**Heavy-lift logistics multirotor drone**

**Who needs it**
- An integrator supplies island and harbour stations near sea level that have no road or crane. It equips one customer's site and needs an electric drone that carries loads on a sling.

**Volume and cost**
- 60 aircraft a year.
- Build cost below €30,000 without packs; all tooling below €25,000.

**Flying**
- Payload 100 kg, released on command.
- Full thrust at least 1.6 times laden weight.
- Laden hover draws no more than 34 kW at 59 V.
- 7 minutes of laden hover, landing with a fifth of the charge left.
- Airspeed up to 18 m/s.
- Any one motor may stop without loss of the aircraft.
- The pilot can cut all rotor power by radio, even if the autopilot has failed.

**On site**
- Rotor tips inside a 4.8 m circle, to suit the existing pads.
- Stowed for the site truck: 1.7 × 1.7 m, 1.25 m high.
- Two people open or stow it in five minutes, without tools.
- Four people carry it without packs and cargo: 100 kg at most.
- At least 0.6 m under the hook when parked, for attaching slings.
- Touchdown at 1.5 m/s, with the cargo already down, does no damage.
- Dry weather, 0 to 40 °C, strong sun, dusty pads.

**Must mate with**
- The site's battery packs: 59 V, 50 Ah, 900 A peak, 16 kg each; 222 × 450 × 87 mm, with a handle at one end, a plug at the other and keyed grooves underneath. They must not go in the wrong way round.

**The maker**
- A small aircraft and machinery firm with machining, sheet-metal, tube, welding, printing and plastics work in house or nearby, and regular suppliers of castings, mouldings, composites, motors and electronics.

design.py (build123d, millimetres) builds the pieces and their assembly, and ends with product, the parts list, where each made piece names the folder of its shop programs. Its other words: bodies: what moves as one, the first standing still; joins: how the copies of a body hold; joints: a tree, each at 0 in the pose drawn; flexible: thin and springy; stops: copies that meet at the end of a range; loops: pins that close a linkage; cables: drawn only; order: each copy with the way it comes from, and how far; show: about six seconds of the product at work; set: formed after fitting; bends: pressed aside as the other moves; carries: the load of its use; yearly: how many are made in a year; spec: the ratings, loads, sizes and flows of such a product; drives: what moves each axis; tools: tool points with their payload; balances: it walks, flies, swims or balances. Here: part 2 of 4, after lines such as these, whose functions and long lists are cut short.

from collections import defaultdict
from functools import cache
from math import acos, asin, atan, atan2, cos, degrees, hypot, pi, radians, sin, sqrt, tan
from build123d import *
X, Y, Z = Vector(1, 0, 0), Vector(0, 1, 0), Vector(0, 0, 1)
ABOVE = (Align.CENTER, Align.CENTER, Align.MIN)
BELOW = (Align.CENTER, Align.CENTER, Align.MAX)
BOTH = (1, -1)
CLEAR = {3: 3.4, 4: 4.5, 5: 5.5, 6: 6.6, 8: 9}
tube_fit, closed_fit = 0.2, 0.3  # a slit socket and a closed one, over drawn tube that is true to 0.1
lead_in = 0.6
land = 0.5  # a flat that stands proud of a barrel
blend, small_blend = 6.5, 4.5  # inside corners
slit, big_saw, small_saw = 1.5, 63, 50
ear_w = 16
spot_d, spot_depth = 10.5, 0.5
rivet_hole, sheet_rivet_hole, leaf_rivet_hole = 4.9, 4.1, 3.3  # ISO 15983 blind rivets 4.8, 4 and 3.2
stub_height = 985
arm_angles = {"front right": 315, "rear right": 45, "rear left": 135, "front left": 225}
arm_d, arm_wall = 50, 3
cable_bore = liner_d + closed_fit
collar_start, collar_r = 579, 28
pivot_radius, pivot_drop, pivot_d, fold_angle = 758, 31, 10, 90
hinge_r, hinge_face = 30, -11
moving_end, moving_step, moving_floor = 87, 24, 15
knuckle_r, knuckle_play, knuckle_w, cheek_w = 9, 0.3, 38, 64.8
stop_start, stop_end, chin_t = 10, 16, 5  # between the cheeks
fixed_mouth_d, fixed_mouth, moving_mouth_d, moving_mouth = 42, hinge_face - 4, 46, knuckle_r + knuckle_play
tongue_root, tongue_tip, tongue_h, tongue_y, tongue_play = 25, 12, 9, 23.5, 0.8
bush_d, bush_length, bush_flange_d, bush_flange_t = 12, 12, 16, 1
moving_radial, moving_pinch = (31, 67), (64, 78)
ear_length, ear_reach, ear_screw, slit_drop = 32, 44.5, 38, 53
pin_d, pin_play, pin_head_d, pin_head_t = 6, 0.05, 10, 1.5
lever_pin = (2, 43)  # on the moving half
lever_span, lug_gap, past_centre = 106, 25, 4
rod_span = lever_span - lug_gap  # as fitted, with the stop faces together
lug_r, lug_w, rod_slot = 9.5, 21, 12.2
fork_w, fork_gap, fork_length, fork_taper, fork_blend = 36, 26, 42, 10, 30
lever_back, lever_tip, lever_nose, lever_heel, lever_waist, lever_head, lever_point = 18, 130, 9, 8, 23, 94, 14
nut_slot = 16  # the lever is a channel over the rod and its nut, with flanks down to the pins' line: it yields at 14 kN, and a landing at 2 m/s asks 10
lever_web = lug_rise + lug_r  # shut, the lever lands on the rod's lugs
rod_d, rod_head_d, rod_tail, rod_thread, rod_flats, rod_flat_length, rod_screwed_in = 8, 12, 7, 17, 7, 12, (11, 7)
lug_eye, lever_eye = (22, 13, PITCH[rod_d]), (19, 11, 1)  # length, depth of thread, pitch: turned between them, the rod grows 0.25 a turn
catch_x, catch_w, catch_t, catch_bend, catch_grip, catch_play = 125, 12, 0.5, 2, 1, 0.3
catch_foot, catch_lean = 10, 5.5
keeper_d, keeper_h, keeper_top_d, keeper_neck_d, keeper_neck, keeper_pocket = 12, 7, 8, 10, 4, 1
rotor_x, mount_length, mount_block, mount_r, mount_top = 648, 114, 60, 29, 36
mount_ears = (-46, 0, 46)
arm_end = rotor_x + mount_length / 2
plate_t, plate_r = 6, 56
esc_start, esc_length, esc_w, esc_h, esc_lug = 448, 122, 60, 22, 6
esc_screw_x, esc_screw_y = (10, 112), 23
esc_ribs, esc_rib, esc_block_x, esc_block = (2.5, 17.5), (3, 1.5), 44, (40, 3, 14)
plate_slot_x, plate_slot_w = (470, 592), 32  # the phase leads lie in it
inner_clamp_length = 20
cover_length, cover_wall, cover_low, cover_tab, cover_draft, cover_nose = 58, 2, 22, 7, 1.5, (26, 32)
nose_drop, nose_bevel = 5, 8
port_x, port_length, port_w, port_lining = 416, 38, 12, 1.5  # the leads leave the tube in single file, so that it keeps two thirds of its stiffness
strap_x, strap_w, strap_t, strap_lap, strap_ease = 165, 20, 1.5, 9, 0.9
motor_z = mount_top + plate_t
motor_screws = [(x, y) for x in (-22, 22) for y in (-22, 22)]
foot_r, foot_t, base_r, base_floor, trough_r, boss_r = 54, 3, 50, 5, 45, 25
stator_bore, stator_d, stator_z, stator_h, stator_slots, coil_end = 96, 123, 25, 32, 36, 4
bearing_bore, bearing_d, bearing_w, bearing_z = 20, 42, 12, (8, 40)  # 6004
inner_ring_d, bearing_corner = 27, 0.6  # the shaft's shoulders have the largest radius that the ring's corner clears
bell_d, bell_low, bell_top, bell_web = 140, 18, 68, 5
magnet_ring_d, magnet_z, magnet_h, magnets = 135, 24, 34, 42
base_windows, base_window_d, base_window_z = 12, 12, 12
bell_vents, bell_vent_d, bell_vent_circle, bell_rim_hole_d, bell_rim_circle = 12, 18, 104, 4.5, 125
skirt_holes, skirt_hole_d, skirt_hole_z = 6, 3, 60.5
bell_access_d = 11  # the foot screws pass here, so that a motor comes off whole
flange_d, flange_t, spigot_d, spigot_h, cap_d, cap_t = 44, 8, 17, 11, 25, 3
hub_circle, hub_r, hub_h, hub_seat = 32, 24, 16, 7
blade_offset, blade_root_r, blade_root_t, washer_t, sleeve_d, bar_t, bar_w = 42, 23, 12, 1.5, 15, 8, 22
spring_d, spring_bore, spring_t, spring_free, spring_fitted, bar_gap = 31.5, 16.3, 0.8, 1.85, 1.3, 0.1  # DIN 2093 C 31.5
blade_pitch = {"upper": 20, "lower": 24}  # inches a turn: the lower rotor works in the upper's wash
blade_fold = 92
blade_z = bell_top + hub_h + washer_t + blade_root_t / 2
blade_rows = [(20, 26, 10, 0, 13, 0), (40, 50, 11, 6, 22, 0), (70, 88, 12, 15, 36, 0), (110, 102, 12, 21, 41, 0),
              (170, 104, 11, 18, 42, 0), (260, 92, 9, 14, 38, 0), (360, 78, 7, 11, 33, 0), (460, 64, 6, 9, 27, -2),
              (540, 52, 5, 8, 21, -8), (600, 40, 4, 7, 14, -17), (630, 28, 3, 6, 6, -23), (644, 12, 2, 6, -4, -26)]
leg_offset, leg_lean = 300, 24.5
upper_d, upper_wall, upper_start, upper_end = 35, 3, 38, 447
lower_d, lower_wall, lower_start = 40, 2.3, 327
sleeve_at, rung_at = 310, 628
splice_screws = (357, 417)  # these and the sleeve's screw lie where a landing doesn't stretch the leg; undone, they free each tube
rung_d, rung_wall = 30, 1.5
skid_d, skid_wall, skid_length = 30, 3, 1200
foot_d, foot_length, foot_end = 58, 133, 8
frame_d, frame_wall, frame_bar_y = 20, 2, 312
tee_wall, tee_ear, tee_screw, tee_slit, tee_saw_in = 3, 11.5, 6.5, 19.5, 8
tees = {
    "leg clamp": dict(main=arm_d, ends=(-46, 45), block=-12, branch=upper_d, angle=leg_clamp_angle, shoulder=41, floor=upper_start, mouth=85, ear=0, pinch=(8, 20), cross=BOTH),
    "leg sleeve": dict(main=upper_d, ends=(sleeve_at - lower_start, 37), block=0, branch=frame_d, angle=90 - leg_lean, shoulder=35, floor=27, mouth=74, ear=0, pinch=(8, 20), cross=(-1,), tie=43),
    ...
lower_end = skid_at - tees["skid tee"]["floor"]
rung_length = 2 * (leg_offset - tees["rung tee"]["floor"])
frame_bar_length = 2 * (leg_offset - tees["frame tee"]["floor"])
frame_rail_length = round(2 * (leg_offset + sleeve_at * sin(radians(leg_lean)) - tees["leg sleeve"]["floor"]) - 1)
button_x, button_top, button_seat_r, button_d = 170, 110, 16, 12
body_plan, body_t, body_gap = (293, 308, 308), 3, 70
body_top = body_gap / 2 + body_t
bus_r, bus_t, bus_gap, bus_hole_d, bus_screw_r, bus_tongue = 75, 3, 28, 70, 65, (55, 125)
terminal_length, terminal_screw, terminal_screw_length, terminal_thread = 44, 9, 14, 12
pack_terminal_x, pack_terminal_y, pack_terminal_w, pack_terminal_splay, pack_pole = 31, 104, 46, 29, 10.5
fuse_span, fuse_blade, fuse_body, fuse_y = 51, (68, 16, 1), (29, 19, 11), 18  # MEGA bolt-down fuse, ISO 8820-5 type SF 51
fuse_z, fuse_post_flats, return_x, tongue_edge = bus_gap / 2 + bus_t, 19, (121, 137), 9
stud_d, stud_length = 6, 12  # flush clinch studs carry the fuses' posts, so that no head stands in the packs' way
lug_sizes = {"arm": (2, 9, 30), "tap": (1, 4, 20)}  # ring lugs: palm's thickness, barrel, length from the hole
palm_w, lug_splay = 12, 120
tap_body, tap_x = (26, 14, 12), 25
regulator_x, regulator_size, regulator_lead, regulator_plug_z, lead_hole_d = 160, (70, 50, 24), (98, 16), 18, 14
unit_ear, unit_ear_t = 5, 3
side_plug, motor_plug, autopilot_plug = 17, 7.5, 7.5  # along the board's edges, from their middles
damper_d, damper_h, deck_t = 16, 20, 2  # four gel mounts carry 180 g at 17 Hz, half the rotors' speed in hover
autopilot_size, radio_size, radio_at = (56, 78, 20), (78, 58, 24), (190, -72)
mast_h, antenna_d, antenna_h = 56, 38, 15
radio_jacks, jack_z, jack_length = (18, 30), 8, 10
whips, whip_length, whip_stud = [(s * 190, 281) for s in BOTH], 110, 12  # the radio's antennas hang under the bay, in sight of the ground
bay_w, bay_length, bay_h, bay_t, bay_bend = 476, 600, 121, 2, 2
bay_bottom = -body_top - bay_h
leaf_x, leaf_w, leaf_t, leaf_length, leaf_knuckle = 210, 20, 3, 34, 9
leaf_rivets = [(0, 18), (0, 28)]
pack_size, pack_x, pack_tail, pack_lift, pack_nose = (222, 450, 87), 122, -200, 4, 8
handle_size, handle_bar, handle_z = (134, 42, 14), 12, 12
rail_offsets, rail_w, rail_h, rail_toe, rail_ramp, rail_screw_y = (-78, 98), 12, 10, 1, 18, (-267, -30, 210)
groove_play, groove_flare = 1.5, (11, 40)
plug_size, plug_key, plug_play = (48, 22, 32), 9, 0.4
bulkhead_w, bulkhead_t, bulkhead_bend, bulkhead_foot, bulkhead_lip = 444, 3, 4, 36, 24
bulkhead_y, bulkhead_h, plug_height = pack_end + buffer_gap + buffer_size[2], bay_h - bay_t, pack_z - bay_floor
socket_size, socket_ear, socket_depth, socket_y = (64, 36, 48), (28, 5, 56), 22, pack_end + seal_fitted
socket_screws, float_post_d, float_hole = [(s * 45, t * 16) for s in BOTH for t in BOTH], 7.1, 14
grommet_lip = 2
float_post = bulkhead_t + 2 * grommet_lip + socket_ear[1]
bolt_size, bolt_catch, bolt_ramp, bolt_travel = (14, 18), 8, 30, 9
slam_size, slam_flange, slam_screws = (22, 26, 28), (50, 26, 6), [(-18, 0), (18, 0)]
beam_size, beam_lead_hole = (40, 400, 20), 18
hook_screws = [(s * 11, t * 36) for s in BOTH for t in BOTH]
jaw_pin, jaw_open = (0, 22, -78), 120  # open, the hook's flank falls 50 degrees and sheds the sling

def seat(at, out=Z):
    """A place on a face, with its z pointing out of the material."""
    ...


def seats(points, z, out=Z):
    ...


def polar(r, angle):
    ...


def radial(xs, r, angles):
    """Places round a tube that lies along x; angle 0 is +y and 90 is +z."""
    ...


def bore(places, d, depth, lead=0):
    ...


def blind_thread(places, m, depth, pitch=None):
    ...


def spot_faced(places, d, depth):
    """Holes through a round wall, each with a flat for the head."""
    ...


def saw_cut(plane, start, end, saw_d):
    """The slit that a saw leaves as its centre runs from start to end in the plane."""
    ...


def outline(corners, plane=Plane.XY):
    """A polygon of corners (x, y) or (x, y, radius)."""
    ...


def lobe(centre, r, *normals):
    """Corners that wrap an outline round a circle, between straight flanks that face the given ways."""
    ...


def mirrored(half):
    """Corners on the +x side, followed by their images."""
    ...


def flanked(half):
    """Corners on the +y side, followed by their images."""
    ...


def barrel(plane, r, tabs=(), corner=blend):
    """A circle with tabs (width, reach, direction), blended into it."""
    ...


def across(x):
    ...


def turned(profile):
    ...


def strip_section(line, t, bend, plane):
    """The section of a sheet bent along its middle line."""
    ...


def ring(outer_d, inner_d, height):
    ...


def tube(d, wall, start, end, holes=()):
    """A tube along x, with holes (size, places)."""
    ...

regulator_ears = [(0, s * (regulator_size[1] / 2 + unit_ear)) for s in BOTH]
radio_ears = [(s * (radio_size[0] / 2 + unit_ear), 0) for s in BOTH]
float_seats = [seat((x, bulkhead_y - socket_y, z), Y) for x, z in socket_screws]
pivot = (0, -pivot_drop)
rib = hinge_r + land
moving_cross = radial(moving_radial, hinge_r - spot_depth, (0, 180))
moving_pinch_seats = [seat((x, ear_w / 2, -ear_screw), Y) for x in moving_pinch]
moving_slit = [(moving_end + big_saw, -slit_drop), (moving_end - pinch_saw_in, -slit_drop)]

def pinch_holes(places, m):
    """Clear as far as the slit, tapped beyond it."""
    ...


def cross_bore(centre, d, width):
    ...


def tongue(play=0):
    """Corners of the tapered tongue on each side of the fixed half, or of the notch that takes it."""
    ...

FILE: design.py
def make_moving_hinge_half():
    gap = knuckle_w / 2 + bush_flange_t + 0.05
    cheek, throat = lobe(pivot, -hinge_face, 180, 270, 300), (22.9, -rib)
    side = [*cheek, (*throat, blend), (moving_end - ear_length, -rib, blend), (moving_end - ear_length, -ear_reach, 3),
            (moving_end, -ear_reach, 3), (moving_end, rib + land), (moving_step + 2, rib + land), *lobe(lever_pin, lug_r - 0.5, 44, 90, 155), (hinge_face, 36.4), *tongue(tongue_play)]
    tip, chin_root = -pivot_drop - stop_end, [(a + 3 * b) / 4 for a, b in zip(cheek[-1], throat)]
    chin = [(moving_mouth, -rib), (moving_mouth, tip), (moving_mouth + chin_t, tip, 3), (*chin_root, blend), throat]
    with BuildPart() as part:
        with BuildSketch(across(hinge_face)) as section:
            Circle(hinge_r)
            Rectangle(fork_gap - 0.2, 60, align=(Align.CENTER, Align.MIN))
            Polygon(*mirrored([(cheek_w / 2, -60), (cheek_w / 2, -17), (hinge_r - 6, -6)]), align=None)
            fillet([v for v in section.vertices() if abs(hypot(v.X, v.Y) - hinge_r) < 1e-3 and abs(v.Y) > 1], blend)
        extrude(amount=moving_step - hinge_face)
        extrude(barrel(across(moving_step), hinge_r, [(ear_w, 60, 270)]), amount=moving_end - moving_step)
        extrude(outline(side, Plane.XZ), amount=arm_d, both=True, mode=Mode.INTERSECT)
        extrude(outline(chin, Plane.XZ), amount=knuckle_w / 2, both=True)
        bore([seat((moving_end, 0, 0), X)], arm_d + tube_fit, moving_end - moving_floor, lead_in)
        bore([seat((hinge_face, 0, 0), -X)], moving_mouth_d, moving_mouth - hinge_face, lead_in)
        bore([seat((moving_mouth, 0, 0), -X)], cable_bore, moving_floor - moving_mouth, lead_in)
        with Locations((hinge_face, 0, 0)):
            Box(moving_mouth - hinge_face, 2 * gap, 60, align=(Align.MIN, Align.CENTER, Align.MAX), mode=Mode.SUBTRACT)
        cross_bore(pivot, pivot_d, cheek_w)
        cross_bore(lever_pin, pin_d, fork_gap - 0.2)
        spot_faced(moving_cross, rivet_hole, 6)
        pinch_holes(moving_pinch_seats, 5)
        saw_cut(Plane.XZ, *moving_slit, big_saw)
    return part.part


bush_seat, bush_bore = bush_d + 0.05, pivot_d + 0.04  # the bore closes to size as the bush is pressed in
bush_profile = [(bush_bore / 2, -bush_length), (bush_seat / 2, -bush_length, 0.4), (bush_seat / 2, 0), (bush_flange_d / 2, 0),
                (bush_flange_d / 2, bush_flange_t), (bush_bore / 2, bush_flange_t, 0.3)]


def make_pivot_bush():
    return turned(bush_profile)


catch_seat = seat((catch_x, 0, lever_nose), -Z)


def make_latch_lever():
    """x runs from its pivot to the rod's pin, z toward its back."""
    side = [(-lever_heel, lever_back, 4), *lobe((0, 0), lever_heel, 180, 270, 315), (lever_heel * sqrt(2), 0, blend), (lever_span - lever_nose * sqrt(2), 0, blend),
            *lobe((lever_span, 0), lever_nose, 225, 270, 360), (lever_span + lever_nose, lever_nose), (lever_tip, lever_nose, 1), (lever_tip, lever_back - 3, 2), (lever_span, lever_back, 20)]
    plan = [(-20, fork_w / 2), (fork_length, fork_w / 2), (fork_length + fork_taper, lever_waist / 2, fork_blend), (lever_head - fork_taper / 2, lever_waist / 2, blend),
            (lever_head, fork_w / 2), (lever_span + pin_d, fork_w / 2), (lever_tip + 1, lever_point / 2)]
    channel = [(-20, fork_gap / 2), (fork_length - 5, fork_gap / 2, blend), (fork_length + 5, nut_slot / 2), (lever_head - fork_taper, nut_slot / 2, blend),
               (lever_head, rod_slot / 2), (lever_span + 11, rod_slot / 2, small_blend)]
    with BuildPart() as part:
        extrude(outline(side, Plane.XZ), amount=fork_w / 2, both=True)
        extrude(outline(flanked(plan)), amount=fork_w, both=True, mode=Mode.INTERSECT)
        extrude(outline(flanked(channel), Plane.XY.offset(lever_web)), amount=-30, mode=Mode.SUBTRACT)
        for x in (0, lever_span):
            cross_bore((x, 0), pin_d, fork_w)
        bore([catch_seat], 3, 10)
    return part.part


rod_start, rod_short = lug_eye[0] - rod_screwed_in[0], lever_eye[0] - rod_screwed_in[1]
rod_length = rod_span - rod_start - rod_short
rod_profile = [(0, 0), (rod_d / 2, 0, 0.9), (rod_d / 2, rod_length, 0.9), (0, rod_length)]
eye_seat = seat((0, rod_head_d / 2, 0), Y)


def make_latch_rod():
    with BuildPart() as part:
        add(turned(rod_profile))
        with Locations(*[(0, s * (rod_flats + rod_d) / 2, rod_length / 2) for s in BOTH]):
            Box(rod_d, rod_d, rod_flat_length, mode=Mode.SUBTRACT)
    return part.part


def eye_profile(length):
    return [(0, -rod_tail), (rod_head_d / 2, -rod_tail, 1), (rod_head_d / 2, length, 0.5), (0, length)]


def eye(length, depth, pitch):
    with BuildPart() as part:
        add(turned(eye_profile(length)))
        bore([eye_seat], pin_d, rod_head_d)
        blind_thread([seat((0, 0, length))], rod_d, depth, pitch)
    return part.part


def make_rod_eye():
    return eye(*lug_eye)


def make_lever_eye():
    return eye(*lever_eye)


clip_groove_d, clip_t, clip_play = 5, 0.7, 0.2  # DIN 6799 size 5


def pin_profile(grip):
    r, groove = (pin_d - pin_play) / 2, grip + clip_play
    return [(0, -pin_head_t), (pin_head_d / 2, -pin_head_t), (pin_head_d / 2, 0), (r, 0), (r, groove), (clip_groove_d / 2, groove),
            (clip_groove_d / 2, groove + 0.8), (r, groove + 0.8), (r, groove + 2, 0.4), (0, groove + 2)]


def make_rod_pin():
    return turned(pin_profile(lug_w))


def make_lever_pin():
    return turned(pin_profile(fork_w))


keeper_sink = 7
keeper_profile = [(CLEAR[3] / 2, 0), (keeper_neck_d / 2, 0), (keeper_neck_d / 2, keeper_neck), (keeper_d / 2, keeper_neck), (keeper_d / 2, keeper_neck + 0.6),
                  (keeper_top_d / 2, keeper_h), (keeper_sink / 2, keeper_h), (CLEAR[3] / 2, keeper_h - (keeper_sink - CLEAR[3]) / 2)]
catch_toe = collar_r - keeper_pocket + keeper_neck - catch_play - lever_pin[1] - lever_nose
catch_heel = catch_toe - catch_lean - catch_grip  # the barb rises at 45 degrees
catch_line = [(x - keeper_d / 2, z - catch_t / 2) for x, z in ((catch_foot, 0), (0, 0), (-catch_lean, catch_heel), (catch_grip, catch_toe))]


def make_latch_keeper():
    return turned(keeper_profile)


def make_lever_catch():
    """A hook: its barb slides down the keeper's cone and springs under the head. The finger that lifts the lever presses it free."""
    with BuildPart() as part:
        extrude(strip_section(catch_line, catch_t, catch_bend, Plane.XZ), amount=catch_w / 2, both=True)
        bore([seat((0, 0, 0))], CLEAR[3], catch_t)
    return part.part


# Outer arm and coaxial mount

cover_screw_x = esc_start - cover_length - cover_tab
arm_holes = [(rivet_hole, radial(moving_radial, arm_d / 2, (0, 180)) + radial([rotor_x + x for x in mount_ears], arm_d / 2, [0])),
               (3, radial([cover_screw_x], arm_d / 2, (90, 270)))]
mount_cross = radial(mount_ears, mount_r - spot_depth, [0])
mount_pinch = seats([(x, -ear_screw) for x in mount_ears], ear_w / 2)
mount_slit = [(-mount_length / 2 - big_saw, -slit_drop), (mount_length / 2 + big_saw, -slit_drop)]
esc_holes = [(x, s * esc_screw_y) for x in esc_screw_x for s in BOTH]


def make_outer_arm():
    with BuildPart() as part:
        add(tube(arm_d, arm_wall, moving_floor, arm_end, arm_holes))
        with BuildSketch():
            with Locations((port_x, 0)):
                SlotOverall(port_length, port_w)
        extrude(amount=arm_d, both=True, mode=Mode.SUBTRACT)
    return part.part


def saddle_section(plane, ear=False):
    """The block between the two motor plates, hollowed between its four pads."""
    w = mount_r + land
    pads = [(w, mount_top, 2), (15, mount_top), (9, w, blend), (-9, w, blend), (-15, mount_top), (-w, mount_top, 2)]
    tab = [(-w, ear_w / 2, blend), (-60, ear_w / 2), (-60, -ear_w / 2), (-w, -ear_w / 2, blend)] if ear else []
    return outline(pads + tab + [(-c[0], -c[1], *c[2:]) for c in pads], plane)


def make_motor_clamp():
    edge, end = -mount_r - 2 * land, mount_length / 2 + blend
    ears = [c for x in mount_ears for c in ((x - 8, edge, blend), (x - 8, -ear_reach, 4), (x + 8, -ear_reach, 4), (x + 8, edge, blend))]
    with BuildPart() as part:
        extrude(barrel(across(0), mount_r, [(ear_w, 60, 180)]), amount=mount_length / 2, both=True)
        extrude(saddle_section(across(0), ear=True), amount=mount_block / 2, both=True)
        extrude(outline([(-end, edge), *ears, (end, edge), (end, arm_d), (-end, arm_d)]), amount=arm_d, both=True, mode=Mode.INTERSECT)
        bore([seat((s * mount_length / 2, 0, 0), X * s) for s in BOTH], arm_d + tube_fit, mount_length, lead_in)
        blind_thread([p for s in BOTH for p in seats(motor_screws, s * mount_top, Z * s)], 6, 11)
        spot_faced(mount_cross, rivet_hole, 5)
        spot_faced(mount_pinch[1:2], CLEAR[5], 1)
        pinch_holes(mount_pinch, 5)
        bore(mount_pinch, 5, 2 * ear_w)
        saw_cut(Plane.XY, *mount_slit, big_saw)
    return part.part


def make_controller_clamp():
    with BuildPart() as part:
        extrude(saddle_section(across(0)), amount=inner_clamp_length)
        bore([seat((inner_clamp_length, 0, 0), X), seat((0, 0, 0), -X)], arm_d + closed_fit, inner_clamp_length, lead_in)
        blind_thread([p for s in BOTH for p in seats(esc_holes[:2], s * mount_top, Z * s)], 4, 10)
    return part.part


plate_holes = [(esc_start - rotor_x + x, y) for x, y in esc_holes]


def make_motor_plate():
    with BuildPart() as part:
        extrude(barrel(Plane.XY, plate_r, [(esc_w, rotor_x - esc_start, 180)], 20), amount=plate_t)
        with BuildSketch():
            Circle(18)
            with Locations((sum(plate_slot_x) / 2 - rotor_x, 0)):
                RectangleRounded(plate_slot_x[1] - plate_slot_x[0], plate_slot_w, 5)
        extrude(amount=plate_t, mode=Mode.SUBTRACT)
        for d, points in ((CLEAR[6], motor_screws), (CLEAR[4], plate_holes[:2]), (4, plate_holes[2:])):
            bore(seats(points, plate_t), d, plate_t)
    return part.part


cover_seat = seat((cover_screw_x - esc_start, 0, arm_d / 2 + cover_wall))


def cover_form(inset, beyond):
    """The solid under the cover's skin, or so far inside it; it runs on beyond the controller's end."""
    step, nose = cover_nose[0] - cover_length, cover_nose[1] / 2
    high, lean, mitre = motor_z + esc_h - nose_drop, tan(radians(cover_draft)), inset * tan(pi / 8)
    flank = nose - (high - nose_bevel - cover_low) * lean
    section = [(nose - inset, cover_low), (flank - inset, high - nose_bevel - mitre, 3 - inset), (flank - nose_bevel - mitre, high - inset, 3 - inset)]
    with BuildPart() as form:
        with BuildSketch(Plane.XY.offset(cover_low)):
            add(outline(flanked([(cover_length, esc_w / 2 - inset), (step + inset, esc_w / 2 - inset, 6 - inset)])))
        extrude(amount=motor_z + esc_h - inset - cover_low, taper=cover_draft)
        fillet([e for e in form.faces().sort_by(Axis.Z)[-1].edges() if e.center().X < cover_length / 2], 4 - inset)
        extrude(outline(mirrored(section), across(-cover_length - 1)), amount=cover_length)
        seam = form.edges().filter_by_position(Axis.X, step, step + 5).filter_by_position(Axis.Y, -nose, nose)
        fillet(seam.filter_by_position(Axis.Z, cover_low + 1, high - inset + 0.1), 1 + inset)
        split(bisect_by=Plane((inset - cover_length, 0, cover_low), z_dir=X.rotate(Axis.Y, cover_draft)))
        fillet([e for e in form.faces().sort_by(Axis.X)[0].edges() if e.center().Z > cover_low + 1], 2.5 - inset)
        split(bisect_by=Plane((beyond, 0, cover_low), z_dir=X.rotate(Axis.Y, -cover_draft)), keep=Keep.BOTTOM)
    return form.part


def make_lead_cover():
    with BuildPart() as part:
        add(cover_form(0, -0.3))
        with BuildSketch(Plane(cover_seat).offset(-5)):
            RectangleRounded(2 * cover_tab + 2, 12, 1)
        extrude(amount=5, taper=cover_draft)
        add(cover_form(cover_wall, 5), mode=Mode.SUBTRACT)
        extrude(barrel(across(0), arm_d / 2), amount=-2 * cover_length, mode=Mode.SUBTRACT)
        bore([cover_seat], CLEAR[3], 6)
    return part.part


# Motor and propeller

boss_z = bearing_z[1] + bearing_w
seat_r, journal_r = (bearing_d + 0.02) / 2, (bearing_bore + 0.006) / 2  # H7 with retaining compound, and k5: only one ring of each bearing is tight
base_profile = [(seat_r, 0, 0.5), (foot_r, 0, 0.5), (foot_r, foot_t), (base_r, foot_t), (base_r, stator_z), (stator_bore / 2 - 0.02, stator_z),
                (stator_bore / 2 - 0.02, boss_z, 0.6), (seat_r, boss_z, 0.5), (seat_r, bearing_z[1]), (bearing_d / 2 - 2, bearing_z[1]),
                (bearing_d / 2 - 2, bearing_z[0] + bearing_w), (seat_r, bearing_z[0] + bearing_w)]
window_seats = [seat((*polar(base_r, a), base_window_z), (*polar(1, a), 0)) for a in range(15, 360, 360 // base_windows)]
skirt_seats = [seat((*polar(bell_d / 2, a), skirt_hole_z), (*polar(1, a), 0)) for a in range(0, 360, 360 // skirt_holes)]
web_z = bell_top - bell_web
bell_profile = [(magnet_ring_d / 2, bell_low, 0.5), (bell_d / 2, bell_low, 0.5), (bell_d / 2, bell_top, 2), (spigot_d / 2, bell_top), (spigot_d / 2, web_z, 0.5),
                (magnet_ring_d / 2 - 2, web_z), (magnet_ring_d / 2 - 2, magnet_z + magnet_h), (magnet_ring_d / 2, magnet_z + magnet_h)]
shaft_end = bearing_z[0] + 0.5  # the cap clamps both inner rings and their spacer against the shaft's shoulder
spacer_h, spacer_bore, spacer_collar_d, spacer_collar = bearing_z[1] - bearing_z[0] - bearing_w, 20.2, 37.5, (2, 5)
spacer_profile = [(spacer_bore / 2, 0), (cap_d / 2, 0), (cap_d / 2, spacer_collar[0]), *[(spacer_collar_d / 2, z) for z in spacer_collar],
                  (cap_d / 2, spacer_collar[1]), (cap_d / 2, spacer_h), (spacer_bore / 2, spacer_h, 0.5)]
shaft_profile = [(0, shaft_end), (journal_r, shaft_end, 0.6), (journal_r, boss_z), (cap_d / 2, boss_z), (cap_d / 2, web_z - flange_t),
                 (flange_d / 2, web_z - flange_t, 0.5), (flange_d / 2, web_z, 0.5), (spigot_d / 2 - 0.02, web_z), (spigot_d / 2 - 0.02, web_z + spigot_h, 0.6), (0, web_z + spigot_h)]
shaft_thread = 16
cap_profile = [(CLEAR[8] / 2, 0), (cap_d / 2, 0), (cap_d / 2, cap_t, 0.3), (CLEAR[8] / 2, cap_t)]
sleeve_seat_d, sleeve_seat = sleeve_d - 0.1, 3
sleeve_h = 2 * sleeve_seat + blade_root_t + 2 * washer_t + bar_gap
blade_bore = 18
blade_bush_profile = [(sleeve_d / 2, 0), (blade_root_r, 0), (blade_root_r, washer_t), (blade_bore / 2 - 0.04, washer_t),
                      (blade_bore / 2 - 0.04, washer_t + blade_root_t / 2 - 0.2, 0.4), (sleeve_d / 2, washer_t + blade_root_t / 2 - 0.2)]
sleeve_profile = [(4.2, 0), (sleeve_d / 2 - 0.03, 0), (sleeve_d / 2 - 0.03, sleeve_h, 0.4), (4.2, sleeve_h)]
hub_screws = [polar(hub_circle / 2, a) for a in range(45, 360, 90)]
blade_screws = [(0, s * blade_offset) for s in BOTH]


def make_motor_base():
    with BuildPart() as part:
        add(turned(base_profile))
        with BuildSketch(Plane.XY.offset(base_floor)):
            Circle(trough_r)
            Circle(boss_r, mode=Mode.SUBTRACT)
        extrude(amount=boss_z, mode=Mode.SUBTRACT)
        bore(seats(motor_screws, base_floor), CLEAR[6], base_floor)
        bore(window_seats, base_window_d, base_r - trough_r + 2)
    return part.part


def make_motor_bell():
    with BuildPart() as part:
        add(turned(bell_profile))
        bore(seats([polar(bell_vent_circle / 2, a) for a in range(15, 360, 360 // bell_vents)], bell_top), bell_vent_d, bell_web)
        bore(seats([polar(bell_rim_circle / 2, a) for a in range(0, 360, 360 // bell_vents)], bell_top), bell_rim_hole_d, bell_web)
        bore(seats(hub_screws, bell_top), CLEAR[5], bell_web)
        bore(seats(motor_screws, bell_top), bell_access_d, bell_web)
        bore(skirt_seats, skirt_hole_d, bell_web)
    return part.part


def make_motor_shaft():
    with BuildPart() as part:
        add(turned(shaft_profile))
        shoulders = [part.edges().filter_by(GeomType.CIRCLE).filter_by_position(Axis.Z, z - 0.1, z + 0.1) for z in (boss_z, web_z - flange_t)]
        fillet([circles.sort_by(SortBy.RADIUS)[0] for circles in shoulders], bearing_corner)
        blind_thread([seat((0, 0, shaft_end), -Z)], 8, shaft_thread)
        bore(seats(hub_screws, web_z), 5, flange_t)
    return part.part


def make_bearing_spacer():
    """As long as the base's shoulder, and it grows with it when warm. Its collar keeps it in line until the shaft is in."""
    return turned(spacer_profile)


def make_shaft_cap():
    return turned(cap_profile)


def make_propeller_hub():
    with BuildPart() as part:
        with BuildSketch() as plan:
            Circle(hub_r)
            with Locations(*blade_screws):
                Circle(blade_root_r)
            fillet([v for v in plan.vertices() if abs(hypot(v.X, v.Y) - hub_r) < 1e-3 and abs(v.Y) > 1], blend)
        extrude(amount=hub_h)
        bore([seat((0, 0, 0), -Z)], spigot_d, hub_h, 0.5)
        bore(seats(hub_screws, hub_h), CLEAR[5], hub_h)
        bore(seats(hub_screws, hub_h), 9.5, hub_h - hub_seat)
        bore(seats(blade_screws, hub_h), 8, hub_h)
        bore(seats(blade_screws, hub_h), sleeve_seat_d, sleeve_seat)
    return part.part


def make_clamp_bar():
    with BuildPart() as part:
        with BuildSketch() as plan:
            Rectangle(bar_w, 2 * blade_offset)
            with Locations(*blade_screws):
                Circle(blade_root_r)
            fillet([v for v in plan.vertices() if abs(abs(v.X) - bar_w / 2) < 1e-3], 12)
        extrude(amount=bar_t)
        for d, depth in ((8.4, bar_t), (sleeve_d, sleeve_seat), (spring_d + 0.5, spring_fitted - bar_gap)):
            bore(seats(blade_screws, 0, -Z), d, depth)
    return part.part


def make_blade_sleeve():
    return turned(sleeve_profile)


def make_blade_bush():
    return turned(blade_bush_profile)


def airfoil(span, chord, thick, pitch, nose, droop, level="upper"):
    """Points round a blade's section, from its trailing edge over the back to its trailing edge again."""
    points, angle = [], degrees(atan(tan(radians(pitch)) * blade_pitch[level] / blade_pitch["upper"]))
    for k in range(17):
        u = (1 - k / 8) ** 2
        half = 1.3 * thick * sqrt(u) * (1 - u) + 0.4 * u
        p = Vector(0, nose - chord * u, chord * pitch / 100 * u * (1 - u) + (half if k < 8 else -half)).rotate(Axis.X, angle)
        points.append(p + Vector(span, 0, droop))
    return points


@cache
def make_blade_ccw(level="upper"):
    with BuildPart() as part:
        sections = []
        for row in blade_rows:
            points = airfoil(*row, level)
            sections.append(Face(Wire([Edge.make_spline(points, parameters=list(range(17))), Edge.make_line(points[-1], points[0])])))
        loft(sections)
        extrude(outline([*lobe((0, 0), blade_root_r, 90, 180, 270), (20, -blade_root_r, 12), (56, 2, 5), (20, blade_root_r, 12)]), amount=blade_root_t / 2, both=True)
        Hole(blade_bore / 2)
    return part.part


def make_blade_cw(level="upper"):
    with BuildPart() as part:
        add(mirror(make_blade_ccw(level), Plane.XZ, mode=Mode.PRIVATE))
    return part.part


band_r = arm_d / 2 + strap_t


def make_hook_tape():
    """A turn of self-adhesive hook tape that stays on the tube. x runs along the arm."""
    with BuildPart() as part:
        with BuildSketch(Plane.YZ):
            Circle(band_r)
            Circle(arm_d / 2 + 0.05, mode=Mode.SUBTRACT)
        extrude(amount=strap_w / 2, both=True)
    return part.part


def make_blade_strap():
    """Loop tape drawn over the two upper blades, with both ends on the hook tape."""
    back = []
    for span in (rotor_x - strap_x + s * strap_w / 2 for s in BOTH):
        near, far = next((a, b) for a, b in zip(blade_rows, blade_rows[1:]) if b[0] > span)
        points = airfoil(*(u + (v - u) * (span - near[0]) / (far[0] - near[0]) for u, v in zip(near, far)))
        apart = blade_offset - span * sin(radians(blade_fold - 90))
        back += [(s * apart - p.Y, motor_z + blade_z + p.Z) for s in BOTH for p in points[::2]]
    with BuildPart() as part:
        with BuildSketch(Plane.YZ):
            with Locations(*back, *[(s * (band_r - strap_ease), 0) for s in BOTH]):
                Circle(strap_ease)
            inside = make_hull() + Rectangle(2 * band_r, 4 * strap_lap)
            offset(amount=strap_t)
            add(inside, mode=Mode.SUBTRACT)
            with Locations((0, -strap_lap)):  # the ends are drawn straight; a hand presses them round the tube
                Rectangle(2 * arm_d, arm_d, align=(Align.CENTER, Align.MAX), mode=Mode.SUBTRACT)
        extrude(amount=strap_w / 2, both=True)
    return part.part


# Landing gear

def socket_frame(sizes):
    """z runs out of a tee's socket, x toward its ear."""
    return Rot(0, 90 - sizes["angle"], 0) * Rot(0, 0, sizes["ear"])


def tee_pinch(sizes):
    reach = sizes["branch"] / 2 + tee_wall + tee_screw
    places = [socket_frame(sizes) * seat((reach, -ear_w / 2, sizes["mouth"] - back), -Y) for back in sizes["pinch"]]
    if sizes.get("barrel_ear"):
        places.append(seat((0, sizes["main"] / 2 + tee_wall + tee_screw + 2, ear_w / 2)))
    return places


def tee_cross(sizes):
    return [seat((0, s * (sizes["main"] / 2 + tee_wall - spot_depth), 0), Y * s) for s in sizes["cross"]]


def tee_tie(sizes):
    """Where the head and the nut of a bolt through the socket lie."""
    return [socket_frame(sizes) * seat((0, s * (sizes["branch"] / 2 + tee_wall - spot_depth), sizes["tie"]), Y * s) for s in (-1, 1)]


def tee_bore(sizes):
    return sizes["main"] + (tube_fit if sizes.get("barrel_ear") else closed_fit)


def tee_slits(sizes):
    """Each slit's plane, and the way of the saw's centre in it."""
    reach, frame = sizes["branch"] / 2 + tee_wall + tee_slit, socket_frame(sizes)
    cuts = [(Plane(frame * Location(Plane.XZ)), (reach, sizes["mouth"] + small_saw), (reach, sizes["mouth"] - max(sizes["pinch"][-1] - 4, tee_saw_in)))]
    if sizes.get("barrel_ear"):
        cuts.append((Plane.XY, *[(x + s * small_saw, sizes["main"] / 2 + tee_wall + tee_slit + 1) for x, s in zip(sizes["ends"], (-1, 1))]))
    return cuts


def tee(sizes):
    (start, end), r, socket_r = sizes["ends"], sizes["main"] / 2 + tee_wall, sizes["branch"] / 2 + tee_wall
    frame, w, high = socket_frame(sizes), socket_r + land, sizes["mouth"]
    shoulder = Plane(frame).offset(sizes["shoulder"])
    if sizes.get("barrel_ear"):
        reach = r + tee_ear + 2
        section = outline([(r, -r, 10), (r, -ear_w / 2, small_blend), (reach, -ear_w / 2), (reach, ear_w / 2), (r, ear_w / 2, small_blend), (r, high), (-r, high), (-r, -r, 16)], across(start))
    elif w > r:
        flank = (w * cos(radians(20)) - r) / sin(radians(20)) if w > r + 1 else None
        section = outline([*lobe((0, 0), r, 200, 270, 340), (w, flank), (w, high), (-w, high), (-w, flank)] if flank else mirrored([(w, -w, w), (w, high)]), across(start))
    else:
        section = barrel(across(sizes["block"]), r, [(2 * w, high, 90)])
    with BuildPart() as part:
        extrude(section, amount=end - sizes["block"])
        split(bisect_by=shoulder, keep=Keep.BOTTOM)
        if sizes["block"] > start:
            extrude(barrel(across(start), r), amount=sizes["block"] - start)
        extrude(barrel(shoulder, socket_r, [(ear_w, socket_r + tee_ear, 0)], small_blend), amount=sizes["mouth"] - sizes["shoulder"])
        if sizes["ear"]:
            wall, under, tip = max(w, r), sizes["shoulder"], socket_r + tee_ear
            gusset = [(wall - 1, under - 6), (wall, under - 6), (wall, under, small_blend), (tip, under), (tip, under + 1), (wall - 1, under + 1)]
            extrude(outline(gusset, Plane(frame * Location(Plane.XZ))), amount=ear_w / 2, both=True)
        bore([seat((end, 0, 0), X), seat((start, 0, 0), -X)], tee_bore(sizes), end - start, lead_in)
        bore([frame * Pos(0, 0, sizes["mouth"])], sizes["branch"] + tube_fit, sizes["mouth"] - sizes["floor"], lead_in)
        if "tie" in sizes:
            spot_faced(tee_cross(sizes) + tee_tie(sizes), CLEAR[5], tee_wall + 1)
        elif sizes["cross"]:
            spot_faced(tee_cross(sizes), rivet_hole, tee_wall + 1)
        pinch_holes(tee_pinch(sizes), 4)
        for cut in tee_slits(sizes):
            saw_cut(*cut, small_saw)
    return part.part


def make_leg_clamp():
    return tee(tees["leg clamp"])


def make_leg_sleeve():
    return tee(tees["leg sleeve"])


def make_frame_tee():
    return tee(tees["frame tee"])


def make_rung_tee():
    return tee(tees["rung tee"])


def make_skid_tee():
    return tee(tees["skid tee"])


upper_holes = [(5, radial([sleeve_at, *splice_screws], upper_d / 2, [180]))]
splice_seats = radial(splice_screws, lower_d / 2, [180])
lower_holes = [(rivet_hole, radial([rung_at], lower_d / 2, [90])), (CLEAR[5], splice_seats)]
tie_y = leg_offset + sleeve_at * sin(radians(leg_lean)) - tees["leg sleeve"]["tie"]  # a bolt through each end of the rail keeps the legs from spreading
frame_rail_holes = [(CLEAR[5], radial([-tie_y, tie_y], frame_d / 2, (0, 180)))]
skid_holes = [(rivet_hole, radial([-leg_offset, leg_offset], skid_d / 2, [180]))]


def make_upper_leg():
    return tube(upper_d, upper_wall, upper_start, upper_end, upper_holes)


def make_lower_leg():
    return tube(lower_d, lower_wall, lower_start, lower_end, lower_holes)


def make_rung():
    return tube(rung_d, rung_wall, -rung_length / 2, rung_length / 2)


def make_skid():
    return tube(skid_d, skid_wall, -skid_length / 2, skid_length / 2, skid_holes)


def make_frame_rail():
    return tube(frame_d, frame_wall, -frame_rail_length / 2, frame_rail_length / 2, frame_rail_holes)


def make_frame_bar():
    return tube(frame_d, frame_wall, -frame_bar_length / 2, frame_bar_length / 2)


foot_bore = skid_d - 1


def foot_body():
    """A barrel along z with a groove round its middle and two rows of tread pockets."""
    r, middle = foot_d / 2, foot_length / 2
    half = [(r - 10.5, 0), (r - 9, 1.5), (r - 7, 14), (r - 3, 17), (r, middle - 22, 40), (r, middle - 3), (r - 3, middle - 2)]
    with BuildPart() as part:
        revolve(outline([(0, 0), *half, *[(c[0], foot_length - c[1], *c[2:]) for c in reversed(half)], (0, foot_length)], Plane.XZ), Axis.Z)
        for z in (middle - 28, middle + 28):
            with Locations((0, 0, z)), PolarLocations(r, 4):
                Box(9, foot_d, 20, mode=Mode.SUBTRACT)
    return part.part


def make_skid_foot():
    with BuildPart() as part:
        add(foot_body())
        bore([seat((0, 0, foot_length))], foot_bore, foot_length - foot_end, 1)
    return part.part


# Bought parts

BUTTON = {3: (5.7, 1.65, 2), 4: (7.6, 2.2, 2.5), 5: (9.5, 2.75, 3), 6: (10.5, 3.3, 4), 8: (14, 4.4, 5)}  # ISO 7380: head, height, key
CAP = {4: (7, 4, 3), 5: (8.5, 5, 4), 6: (10, 6, 5), 8: (13, 8, 6)}  # ISO 4762
SUNK = {3: (6.72, 1.86, 2)}  # ISO 10642

WASHER_M8, WIDE_WASHER_M5, SPRING_WASHER_M6 = (16, 8.4, 1.6), (20, 5.3, 1), (14, 6, 1.5)  # ISO 7089, DIN 522 and DIN 6796: outside, bore, thickness
CLINCH = {5: (6.4, 8.7, 2), 6: (8.7, 11, 4)}  # shank, body, height
shoulder_length, shoulder_thread = 65, 13  # ISO 7379
supply_plug, supply_plug_z, phase_plug, phase_plug_x = (4, 16, 22), 8, (20, 30, 10), 48  # on the controller's end, and under it


def key_socket(key, top, depth):
    with BuildSketch(Plane.XY.offset(top)) as hexagon:
        RegularPolygon(key / 2, 6, major_radius=False)
    extrude(hexagon.sketch, amount=-depth, mode=Mode.SUBTRACT)


def make_screw(heads, m, length):
    d, h, key = heads[m]
    if heads is BUTTON:
        head = [(m / 2, 0), (d / 2, 0), (d / 2, 0.15 * h), (0.38 * d, 0.66 * h), (0.22 * d, h), (0, h)]
    elif heads is CAP:
        head = [(m / 2, 0), (d / 2, 0), (d / 2, 0.9 * h), (0.45 * d, h), (0, h)]
    else:
        head = [(m / 2, -h), (d / 2, 0), (0, 0)]
    with BuildPart() as part:
        revolve(outline([(0, -length), (m / 2 - 0.5, -length), (m / 2, 0.5 - length), *head], Plane.XZ), Axis.Z)
        key_socket(key, head[-1][1], 0.55 * h)
    return part.part


def make_pivot_bolt():
    with BuildPart() as part:
        end = -shoulder_length - shoulder_thread
        add(turned([(0, end), (4, end, 0.6), (4, -shoulder_length), (pivot_d / 2 - 0.02, -shoulder_length), (pivot_d / 2 - 0.02, 0), (8, 0), (8, 7, 0.7), (0, 7)]))
        key_socket(5, 7, 4)
    return part.part


def make_rivet(d, grip):
    """A blind rivet as set."""
    r = d / 2
    return turned([(0, -grip - 0.7 * d), (r, -grip - 0.7 * d), (1.4 * r, -grip - 0.2 * d), (1.4 * r, -grip), (r, -grip), (r, 0), (d, 0), (d, 0.3), (r, 0.27 * d), (0, 0.27 * d)])


def make_blade_spring():
    """A disc spring at its free height."""
    return turned([(spring_bore / 2, 0), (spring_d / 2, spring_free - spring_t), (spring_d / 2, spring_free), (spring_bore / 2, spring_t)])


def make_nut(m, flats, height, collar=0):
    with BuildPart() as part:
        with BuildSketch():
            RegularPolygon(flats / 2, 6, major_radius=False)
        extrude(amount=height)
        if collar:
            Cylinder(0.45 * flats, height + collar, align=ABOVE)
        Hole(m / 2)
    return part.part


def make_clinch_nut(m):
    shank, body, height = CLINCH[m]
    return turned([(m / 2, -0.9), (shank / 2, -0.9), (shank / 2, 0), (body / 2, 0), (body / 2, height), (m / 2, height)])


def make_clinch_stud():
    return turned([(0, 0), (stud_d / 2, 0), (stud_d / 2, stud_length, 0.6), (0, stud_length)])


def make_terminal_screw():
    """A cap screw with its captive spring washer, which is pressed flat."""
    with BuildPart() as part:
        with Locations((0, 0, SPRING_WASHER_M6[2])):
            add(make_screw(CAP, 6, terminal_screw_length))
        add(ring(*SPRING_WASHER_M6))
    return part.part


def make_pin_clip():
    with BuildPart() as part:
        add(ring(11, clip_groove_d, clip_t))
        Box(11, 4.1, 3 * clip_t, align=(Align.MIN, Align.CENTER, Align.CENTER), mode=Mode.SUBTRACT)
    return part.part


def make_bearing_inner_ring():
    return turned([(bearing_bore / 2, 0, bearing_corner), (inner_ring_d / 2, 0), (inner_ring_d / 2, bearing_w), (bearing_bore / 2, bearing_w, bearing_corner)])


def make_stator():
    with BuildPart() as part:
        with BuildSketch(Plane.XY.offset(stator_z)):
            Circle(stator_d / 2)
            Circle(stator_bore / 2, mode=Mode.SUBTRACT)
            with PolarLocations(stator_d / 2, stator_slots, 5):
                Rectangle(5, 2, mode=Mode.SUBTRACT)
        extrude(amount=stator_h)
        with Locations((0, 0, stator_z + stator_h / 2)), PolarLocations(stator_d / 2 - 6, stator_slots):
            Box(8, 8, stator_h + 2 * coil_end)
    return part.part


def make_magnet_ring():
    with BuildPart() as part:
        with BuildSketch(Plane.XY.offset(magnet_z)):
            Circle(magnet_ring_d / 2 - 0.02)
            Circle(magnet_ring_d / 2 - 2.5, mode=Mode.SUBTRACT)
            with PolarLocations(stator_d / 2 + 2.2, magnets):
                Rectangle(3.4, 7.6)
        extrude(amount=magnet_h)
    return part.part


def make_speed_controller():
    with BuildPart() as part:
        extrude(outline(mirrored([(esc_w / 2, 0), (esc_w / 2, esc_h, 6)]), Plane.YZ), amount=esc_length)
        with Locations((esc_length / 2, 0, esc_h)), GridLocations(0, 6, 1, 8):
            Box(esc_length - 40, 3.5, 12, mode=Mode.SUBTRACT)
        with Locations(*[(x, y * esc_w / 2 / esc_screw_y, esc_lug) for x, y in esc_holes]):
            Box(10, 2 * (esc_w / 2 - esc_screw_y + 5), esc_h, align=ABOVE, mode=Mode.SUBTRACT)
        bore(seats(esc_holes, esc_lug), CLEAR[4], esc_lug)
        (rib_w, proud), (length, thick, height) = esc_rib, esc_block
        for x in esc_ribs:
            extrude(outline(mirrored([(esc_w / 2 + proud, 0), (esc_w / 2 + proud, esc_h + proud, 6 + proud)]), across(x)), amount=rib_w / 2, both=True)
        for s in BOTH:
            with Locations((esc_block_x, s * esc_w / 2, 0)):
                Box(length, 2 * thick, height, align=ABOVE)
                with Locations(*[seat((t * (length / 2 - 4), s * thick, 4), Y * s) for t in BOTH]):
                    Cylinder(BUTTON[3][0] / 2, BUTTON[3][1], align=ABOVE)
        with Locations((0, 0, supply_plug_z)):
            Box(*supply_plug, align=(Align.MAX, Align.CENTER, Align.CENTER))
        with Locations((phase_plug_x, 0, 0)):
            Box(*phase_plug, align=(Align.MAX, Align.CENTER, Align.MAX))
    return part.part


def make_tube_plug():
    inner = arm_d / 2 - arm_wall + 0.2
    return turned([(0, 0), (inner - 2, 0), (inner - 2, -7), (inner, -7, 0.5), (inner, 0), (arm_d / 2, 0), (arm_d / 2, 3, 1.5), (0, 3)])


def cased_unit(size, sockets, ears=()):
    """A cased unit standing on z = 0, with its plugs (x, y, z, length, width) and its mounting ears."""
    with BuildPart() as part:
        with BuildSketch():
            RectangleRounded(*size[:2], 4)
        extrude(amount=size[2])
        chamfer(part.faces().sort_by(Axis.Z)[-1].edges(), 1.5)
        for x, y, z, length, width in sockets:
            with Locations((x, y, z)):
                Box(length, width, 6)
        for ear in seats(ears, unit_ear_t):
            with Locations(ear):
                Box(2 * unit_ear + 1, 2 * unit_ear + 1, unit_ear_t, align=BELOW)
            bore([ear], CLEAR[3], unit_ear_t)
    return part.part


def make_flight_controller():
    return cased_unit(autopilot_size, [(autopilot_plug, -autopilot_size[1] / 2, 12, 26, 8), (0, autopilot_size[1] / 2, 12, 16, 8)])


def make_regulator():
    return cased_unit(regulator_size, [(-regulator_size[0] / 2, y, regulator_plug_z, 8, 9) for y in (0, regulator_lead[1])], regulator_ears)


def make_radio():
    with BuildPart() as part:
        add(cased_unit(radio_size, [(-radio_size[0] / 2, 18, 13, 8, 12)], radio_ears))
        with Locations((0, 0, radio_size[2])):
            Box(40, 40, 8, align=ABOVE)
            Cylinder(18, 8, align=ABOVE, mode=Mode.SUBTRACT)
            Cylinder(8, 7, align=ABOVE)
        with Locations(*[seat((x, radio_size[1] / 2, jack_z), Y) for x in radio_jacks]):
            Cylinder(4, jack_length, align=ABOVE)
    return part.part


def make_radio_antenna():
    return turned([(0, -whip_length), (4.5, -whip_length, 2), (5, -20), (8, -14), (8, 0), (4, 0), (4, whip_stud, 0.6), (0, whip_stud)])


def make_satellite_receiver():
    with BuildPart() as part:
        add(turned([(0, 0), (antenna_d / 2, 0), (antenna_d / 2, antenna_h, 4), (0, antenna_h)]))
        bore([seat((0, 0, 0), -Z)], 5, 9)
    return part.part


def make_arming_button():
    return turned([(0, -22), (4.5, -22), (4.5, -12), (button_d / 2, -12), (button_d / 2, 0), (8, 0), (8, 1.5, 0.7), (5, 1.5), (5, 3, 0.7), (0, 3)])


def make_damper():
    return turned([(0, -6), (1.5, -6), (1.5, 0), (damper_d / 2, 0), (damper_d / 2, damper_h), (1.5, damper_h), (1.5, damper_h - 6), (0, damper_h - 6)])


def make_insulator(height):
    return turned([(0, 7), (2.5, 7), (2.5, 0), (8, 0), (8, height), (2.5, height), (2.5, height - 7), (0, height - 7)])


fuse_post_h = body_gap / 2 + fuse_z


def make_fuse_post():
    with BuildPart() as part:
        with BuildSketch():
            RegularPolygon(fuse_post_flats / 2, 6, major_radius=False, rotation=30)
        extrude(amount=fuse_post_h)
        bore([seat((0, 0, 0), -Z), seat((0, 0, fuse_post_h))], 6, terminal_thread)
    return part.part


def make_arm_fuse():
    with BuildPart() as part:
        with BuildSketch():
            RectangleRounded(*fuse_blade[:2], 3)
            with GridLocations(fuse_span, 0, 2, 1):
                Circle(CLEAR[6] / 2, mode=Mode.SUBTRACT)
        extrude(amount=fuse_blade[2])
        with Locations((0, 0, fuse_blade[2] / 2)):
            Box(*fuse_body)
    return part.part


def palm(length, t):
    """The flat end of a lug, with its hole at the origin."""
    extrude(outline([*lobe((0, 0), palm_w / 2, 90, 180, 270), (length, -palm_w / 4), (length, palm_w / 4)]), amount=t)
    bore([seat((0, 0, t))], CLEAR[6], t)


def lug_mouth(t, d, length):
    return length, 0, d / 2 + 0.1


def make_lug(t, d, length):
    with BuildPart() as part:
        palm(0.6 * length, t)
        with Locations(seat(lug_mouth(t, d, length), X)):
            Cylinder(d / 2, length / 2, align=BELOW)
    return part.part


def make_fused_tap():
    with BuildPart() as part:
        palm(tap_x, lug_sizes["tap"][0])
        with Locations((tap_x, 0, 0)):
            Box(*tap_body, align=ABOVE)
    return part.part


def make_pack_terminal():
    """A block between the busbars; the plugs of its two leads point along x."""
    with BuildPart() as part:
        with Locations((terminal_length / 2 - terminal_screw - 3, 0, 0)):
            Box(terminal_length - 6, pack_terminal_w, bus_gap)
        with Locations(*[seat((terminal_length - terminal_screw, s * pack_pole, 0), X) for s in BOTH]):
            Cylinder(10, 6, align=BELOW)
        bore([seat((0, t * pack_pole, s * bus_gap / 2), Z * s) for s in BOTH for t in BOTH], 6, terminal_thread)
    return part.part


def make_grommet(hole, lip, panel, opening=None):
    r, rim, inner = hole / 2, hole / 2 + lip, (opening or hole - 4) / 2
    return turned([(inner, -grommet_lip), (rim, -grommet_lip), (rim, 0), (r, 0), (r, panel), (rim, panel), (rim, panel + grommet_lip), (inner, panel + grommet_lip)])


def make_socket_bush():
    bore_r, r, neck = float_post_d / 2, float_hole / 2, grommet_lip + socket_ear[1] / 2
    return turned([(bore_r, 0), (r + grommet_lip, 0), (r + grommet_lip, grommet_lip), (r, grommet_lip), (r, neck, 0.5), (bore_r, neck)])


def make_port_grommet():
    """An oval grommet, as it lies in the tube's wall."""
    with BuildPart() as part:
        with BuildSketch():
            with Locations((port_x, 0)):
                SlotOverall(port_length + 2 * port_lining, port_w + 2 * port_lining)
                SlotOverall(port_length - 2 * port_lining, port_w - 2 * port_lining, mode=Mode.SUBTRACT)
        extrude(amount=arm_d)
        add(tube(arm_d + 2 * port_lining, arm_wall + 2 * port_lining, moving_floor, arm_end), mode=Mode.INTERSECT)
        add(make_outer_arm(), mode=Mode.SUBTRACT)
    return part.part


def plug_section(plane, play=0):
    """The pack's plug, keyed by one cut corner."""
    x, z = (plug_size[0] + play) / 2, (plug_size[2] + play) / 2
    return outline([(-x, -z), (x, -z), (x, z - plug_key), (x - plug_key, z), (-x, z)], plane)


def make_battery_pack():
    """y runs from the end with the handle to the end with the plug."""
    (width, length, height), (flare, flare_length), half = pack_size, groove_flare, (rail_w + groove_play) / 2
    with BuildPart() as part:
        extrude(outline(mirrored([(width / 2, 0), (width / 2, length - 2 * pack_nose), (width / 2 - pack_nose, length)])), amount=height / 2, both=True)
        chamfer(part.faces().sort_by(Axis.Z)[-1].edges(), 4)
        groove = mirrored([(half, 0), (half, length - flare_length), (half + flare, length)])
        extrude(outline(groove, Plane((rail_offsets[0], 0, -height / 2))), amount=rail_h - pack_lift, mode=Mode.SUBTRACT)
        with Locations((rail_offsets[1], 0, -height / 2)):
            Box(2 * (half + flare), length, rail_h - pack_lift, align=(Align.CENTER, Align.MIN, Align.MIN), mode=Mode.SUBTRACT)
        extrude(plug_section(Plane.XZ.offset(-length)), amount=-plug_size[1])
        chamfer(part.faces().sort_by(Axis.Y)[-1].edges(), 2.5)
        with BuildSketch(Plane.XY.offset(handle_z)):
            RectangleRounded(handle_size[0], 2 * handle_size[1], handle_bar + 4)
            offset(amount=-handle_bar, mode=Mode.SUBTRACT)
            split(bisect_by=Plane.XZ)
        extrude(amount=handle_size[2] / 2, both=True)
    return part.part


def make_pack_socket():
    """y runs in from the middle of its face."""
    behind = (Align.CENTER, Align.MIN, Align.CENTER)
    with BuildPart() as part:
        Box(*socket_size, align=behind)
        with Locations(*[(s * (socket_screws[0][0] - 3), bulkhead_y + bulkhead_t + grommet_lip - socket_y, 0) for s in BOTH]):
            Box(*socket_ear, align=behind)
        extrude(plug_section(Plane.XZ, plug_play), amount=-socket_depth, mode=Mode.SUBTRACT)
        chamfer(part.faces().sort_by(Axis.Y)[0].inner_wires()[0].edges(), 1)
        bore([place * Pos(0, 0, float_post) for place in float_seats], float_hole, float_post)
    return part.part


def make_slam_latch_case():
    with BuildPart() as part:
        Box(*slam_flange, align=BELOW)
        Box(*slam_size, align=BELOW)
        Box(bolt_size[0] + 0.2, bolt_size[1] + 0.2, slam_size[2] - 3, align=BELOW, mode=Mode.SUBTRACT)
        bore([seat((0, 0, 0))], 6.2, slam_size[2])
        bore(seats(slam_screws, 0), 4, slam_flange[2])
    return part.part


def make_slam_latch_bolt():
    """The pack presses it down by its ramp, and it springs up behind the pack; its knob pulls it down again."""
    half, tip, heel, knob = bolt_size[1] / 2, bay_t + pack_lift + bolt_catch, bolt_travel + 3 - slam_size[2], -slam_size[2]
    with BuildPart() as part:
        extrude(outline([(-half, heel), (half, heel), (half, tip), (half - 1, tip), (-half, tip - (2 * half - 1) * tan(radians(bolt_ramp)))], Plane.YZ), amount=bolt_size[0] / 2, both=True)
        add(turned([(0, knob - 20), (12, knob - 20, 1.5), (12, knob - 14), (5, knob - 12), (5, knob), (3, knob), (3, heel), (0, heel)]))
    return part.part


def hinge_leaf(side):
    """One leaf of a friction hinge about x; the fixed one (side 1) has the outer knuckles and the pin."""
    with BuildPart() as part:
        with Locations((0, leaf_length / 2, side * leaf_t / 2)):
            Box(leaf_w, leaf_length, leaf_t)
        Cylinder(leaf_knuckle / 2, leaf_w, rotation=(0, 90, 0))
        with Locations(*[(x, 0, 0) for x in ([0] if side > 0 else [-leaf_w / 2, leaf_w / 2])]):
            Cylinder(leaf_knuckle / 2 + 0.5, leaf_w / 2, rotation=(0, 90, 0), mode=Mode.SUBTRACT)
        Cylinder(2, leaf_w, rotation=(0, 90, 0), mode=Mode.ADD if side > 0 else Mode.SUBTRACT)
        bore(seats(leaf_rivets, leaf_t), leaf_rivet_hole, 2 * leaf_t)
    return part.part


def make_release_case():
    with BuildPart() as part:
        Box(beam_size[0], 88, 6, align=BELOW)
        Box(beam_size[0], 56, 62, align=BELOW)
        with Locations(seat((0, 0, -36), X)):
            Cylinder(24, 130)
        for y in (jaw_pin[1], -jaw_pin[1]):
            with Locations((0, y, -62)):
                Box(26, 12, 26, align=BELOW)
                Box(12.2, 12, 26, align=BELOW, mode=Mode.SUBTRACT)
        with Locations(jaw_pin):
            Cylinder(4, 26, rotation=(0, 90, 0))
        bore(seats(hook_screws, 0), CLEAR[6], 6)
    return part.part


def make_release_jaw():
    with BuildPart() as part:
        jaw = [*lobe((0, 0), 9, 270, 360, 450), (-10, 9), (-14, -4, 6), (-32, -4, 6), (-37, 9), (-50, 9, 3), (-46, -17, 10), (-14, -17, 10)]
        extrude(outline(jaw, Plane.YZ), amount=6, both=True)
        Cylinder(4.03, 12, rotation=(0, 90, 0), mode=Mode.SUBTRACT)
    return part.part


# Where each copy stands, what carries it, and the order in which it goes on

placed, bodies, order = defaultdict(list), defaultdict(list, frame=[]), []
joins, joints, loops, stops, bends, drives, cables = [], [], [], [], [], [], []


def point(frame, at=(0, 0, 0)):
    return [round(v, 3) for v in (frame * Pos(*at)).position]


def way(frame, direction=Z):
    return [round(v, 6) for v in (frame * Pos(*direction)).position - frame.position]


def copy_of(piece, place, body="frame"):
    placed[piece].append(place)
    name = f"{piece}-{len(placed[piece])}"
    bodies[body].append(name)
    return name


def put(steps, piece, place, come=Z, travel=40, body="frame", **held):
    """Places a copy, which comes from a direction of its own frame; held names its joins."""
    name = copy_of(piece, place, body)
    steps.append({"put": [name], "from": way(place, come), "travel": travel} if steps else {"put": [name]})
    joins.extend([name, other, kind] for kind, others in held.items() for other in ([others] if isinstance(others, str) else others))
    return name


def fasten(steps, piece, frame, places, body="frame", travel=25):
    """Places screws; those that go in the same way share a step."""
    by_way, names = defaultdict(list), []
    for place in places:
        names.append(copy_of(piece, frame * place, body))
        by_way[tuple(way(frame * place))].append(names[-1])
    steps.extend({"put": some, "from": list(direction), "travel": travel} for direction, some in by_way.items())
    return names


def rivet(steps, piece, frame, places, through, body="frame"):
    """Sets rivets, each of which holds the copies that it goes through."""
    joins.extend([name, other, "stake"] for name in fasten(steps, piece, frame, places, body) for other in through)


def put_group(steps, name, group, direction, travel):
    steps.extend([{"group": name, "steps": group}, {"put": ["@" + name], "from": list(direction), "travel": travel}])


def hinge(name, on, moves, frame, axis, **more):
    joints.append({"name": name, "type": "hinge", "on": on, "moves": moves, "at": point(frame), "axis": way(frame, axis), **more})


def slide(name, on, frame, axis, **more):
    joints.append({"name": name, "type": "slide", "on": on, "moves": name, "at": point(frame), "axis": way(frame, axis), **more})


def stations(frame, *points, body="frame"):
    return [[body, point(frame, at), way(frame, Vector(direction).normalized())] for at, direction in points]


def cable(d, colour, through):
    cables.append({"d": d, "finish": f"{colour} rubber", "through": through})


strap_rise, strap_travel = 17, 230  # out of the rotor disc
FLIP = Rot(180, 0, 0)
ALONG_X = Rot(0, 90, 0)
centre = Pos(0, 0, stub_height)
stub_frames = {arm: centre * Rot(0, 0, angle) for arm, angle in arm_angles.items()}
hinge_frames = {arm: frame * Pos(pivot_radius, 0, 0) for arm, frame in stub_frames.items()}
folded = Pos(0, 0, -pivot_drop) * Rot(0, fold_angle, 0) * Pos(0, 0, pivot_drop)
arm_frames = {arm: frame * folded for arm, frame in hinge_frames.items()}
bay = centre * Pos(0, 0, bay_bottom)
top = centre * Pos(0, 0, body_top)
release = bay * Pos(0, 0, -beam_size[2])
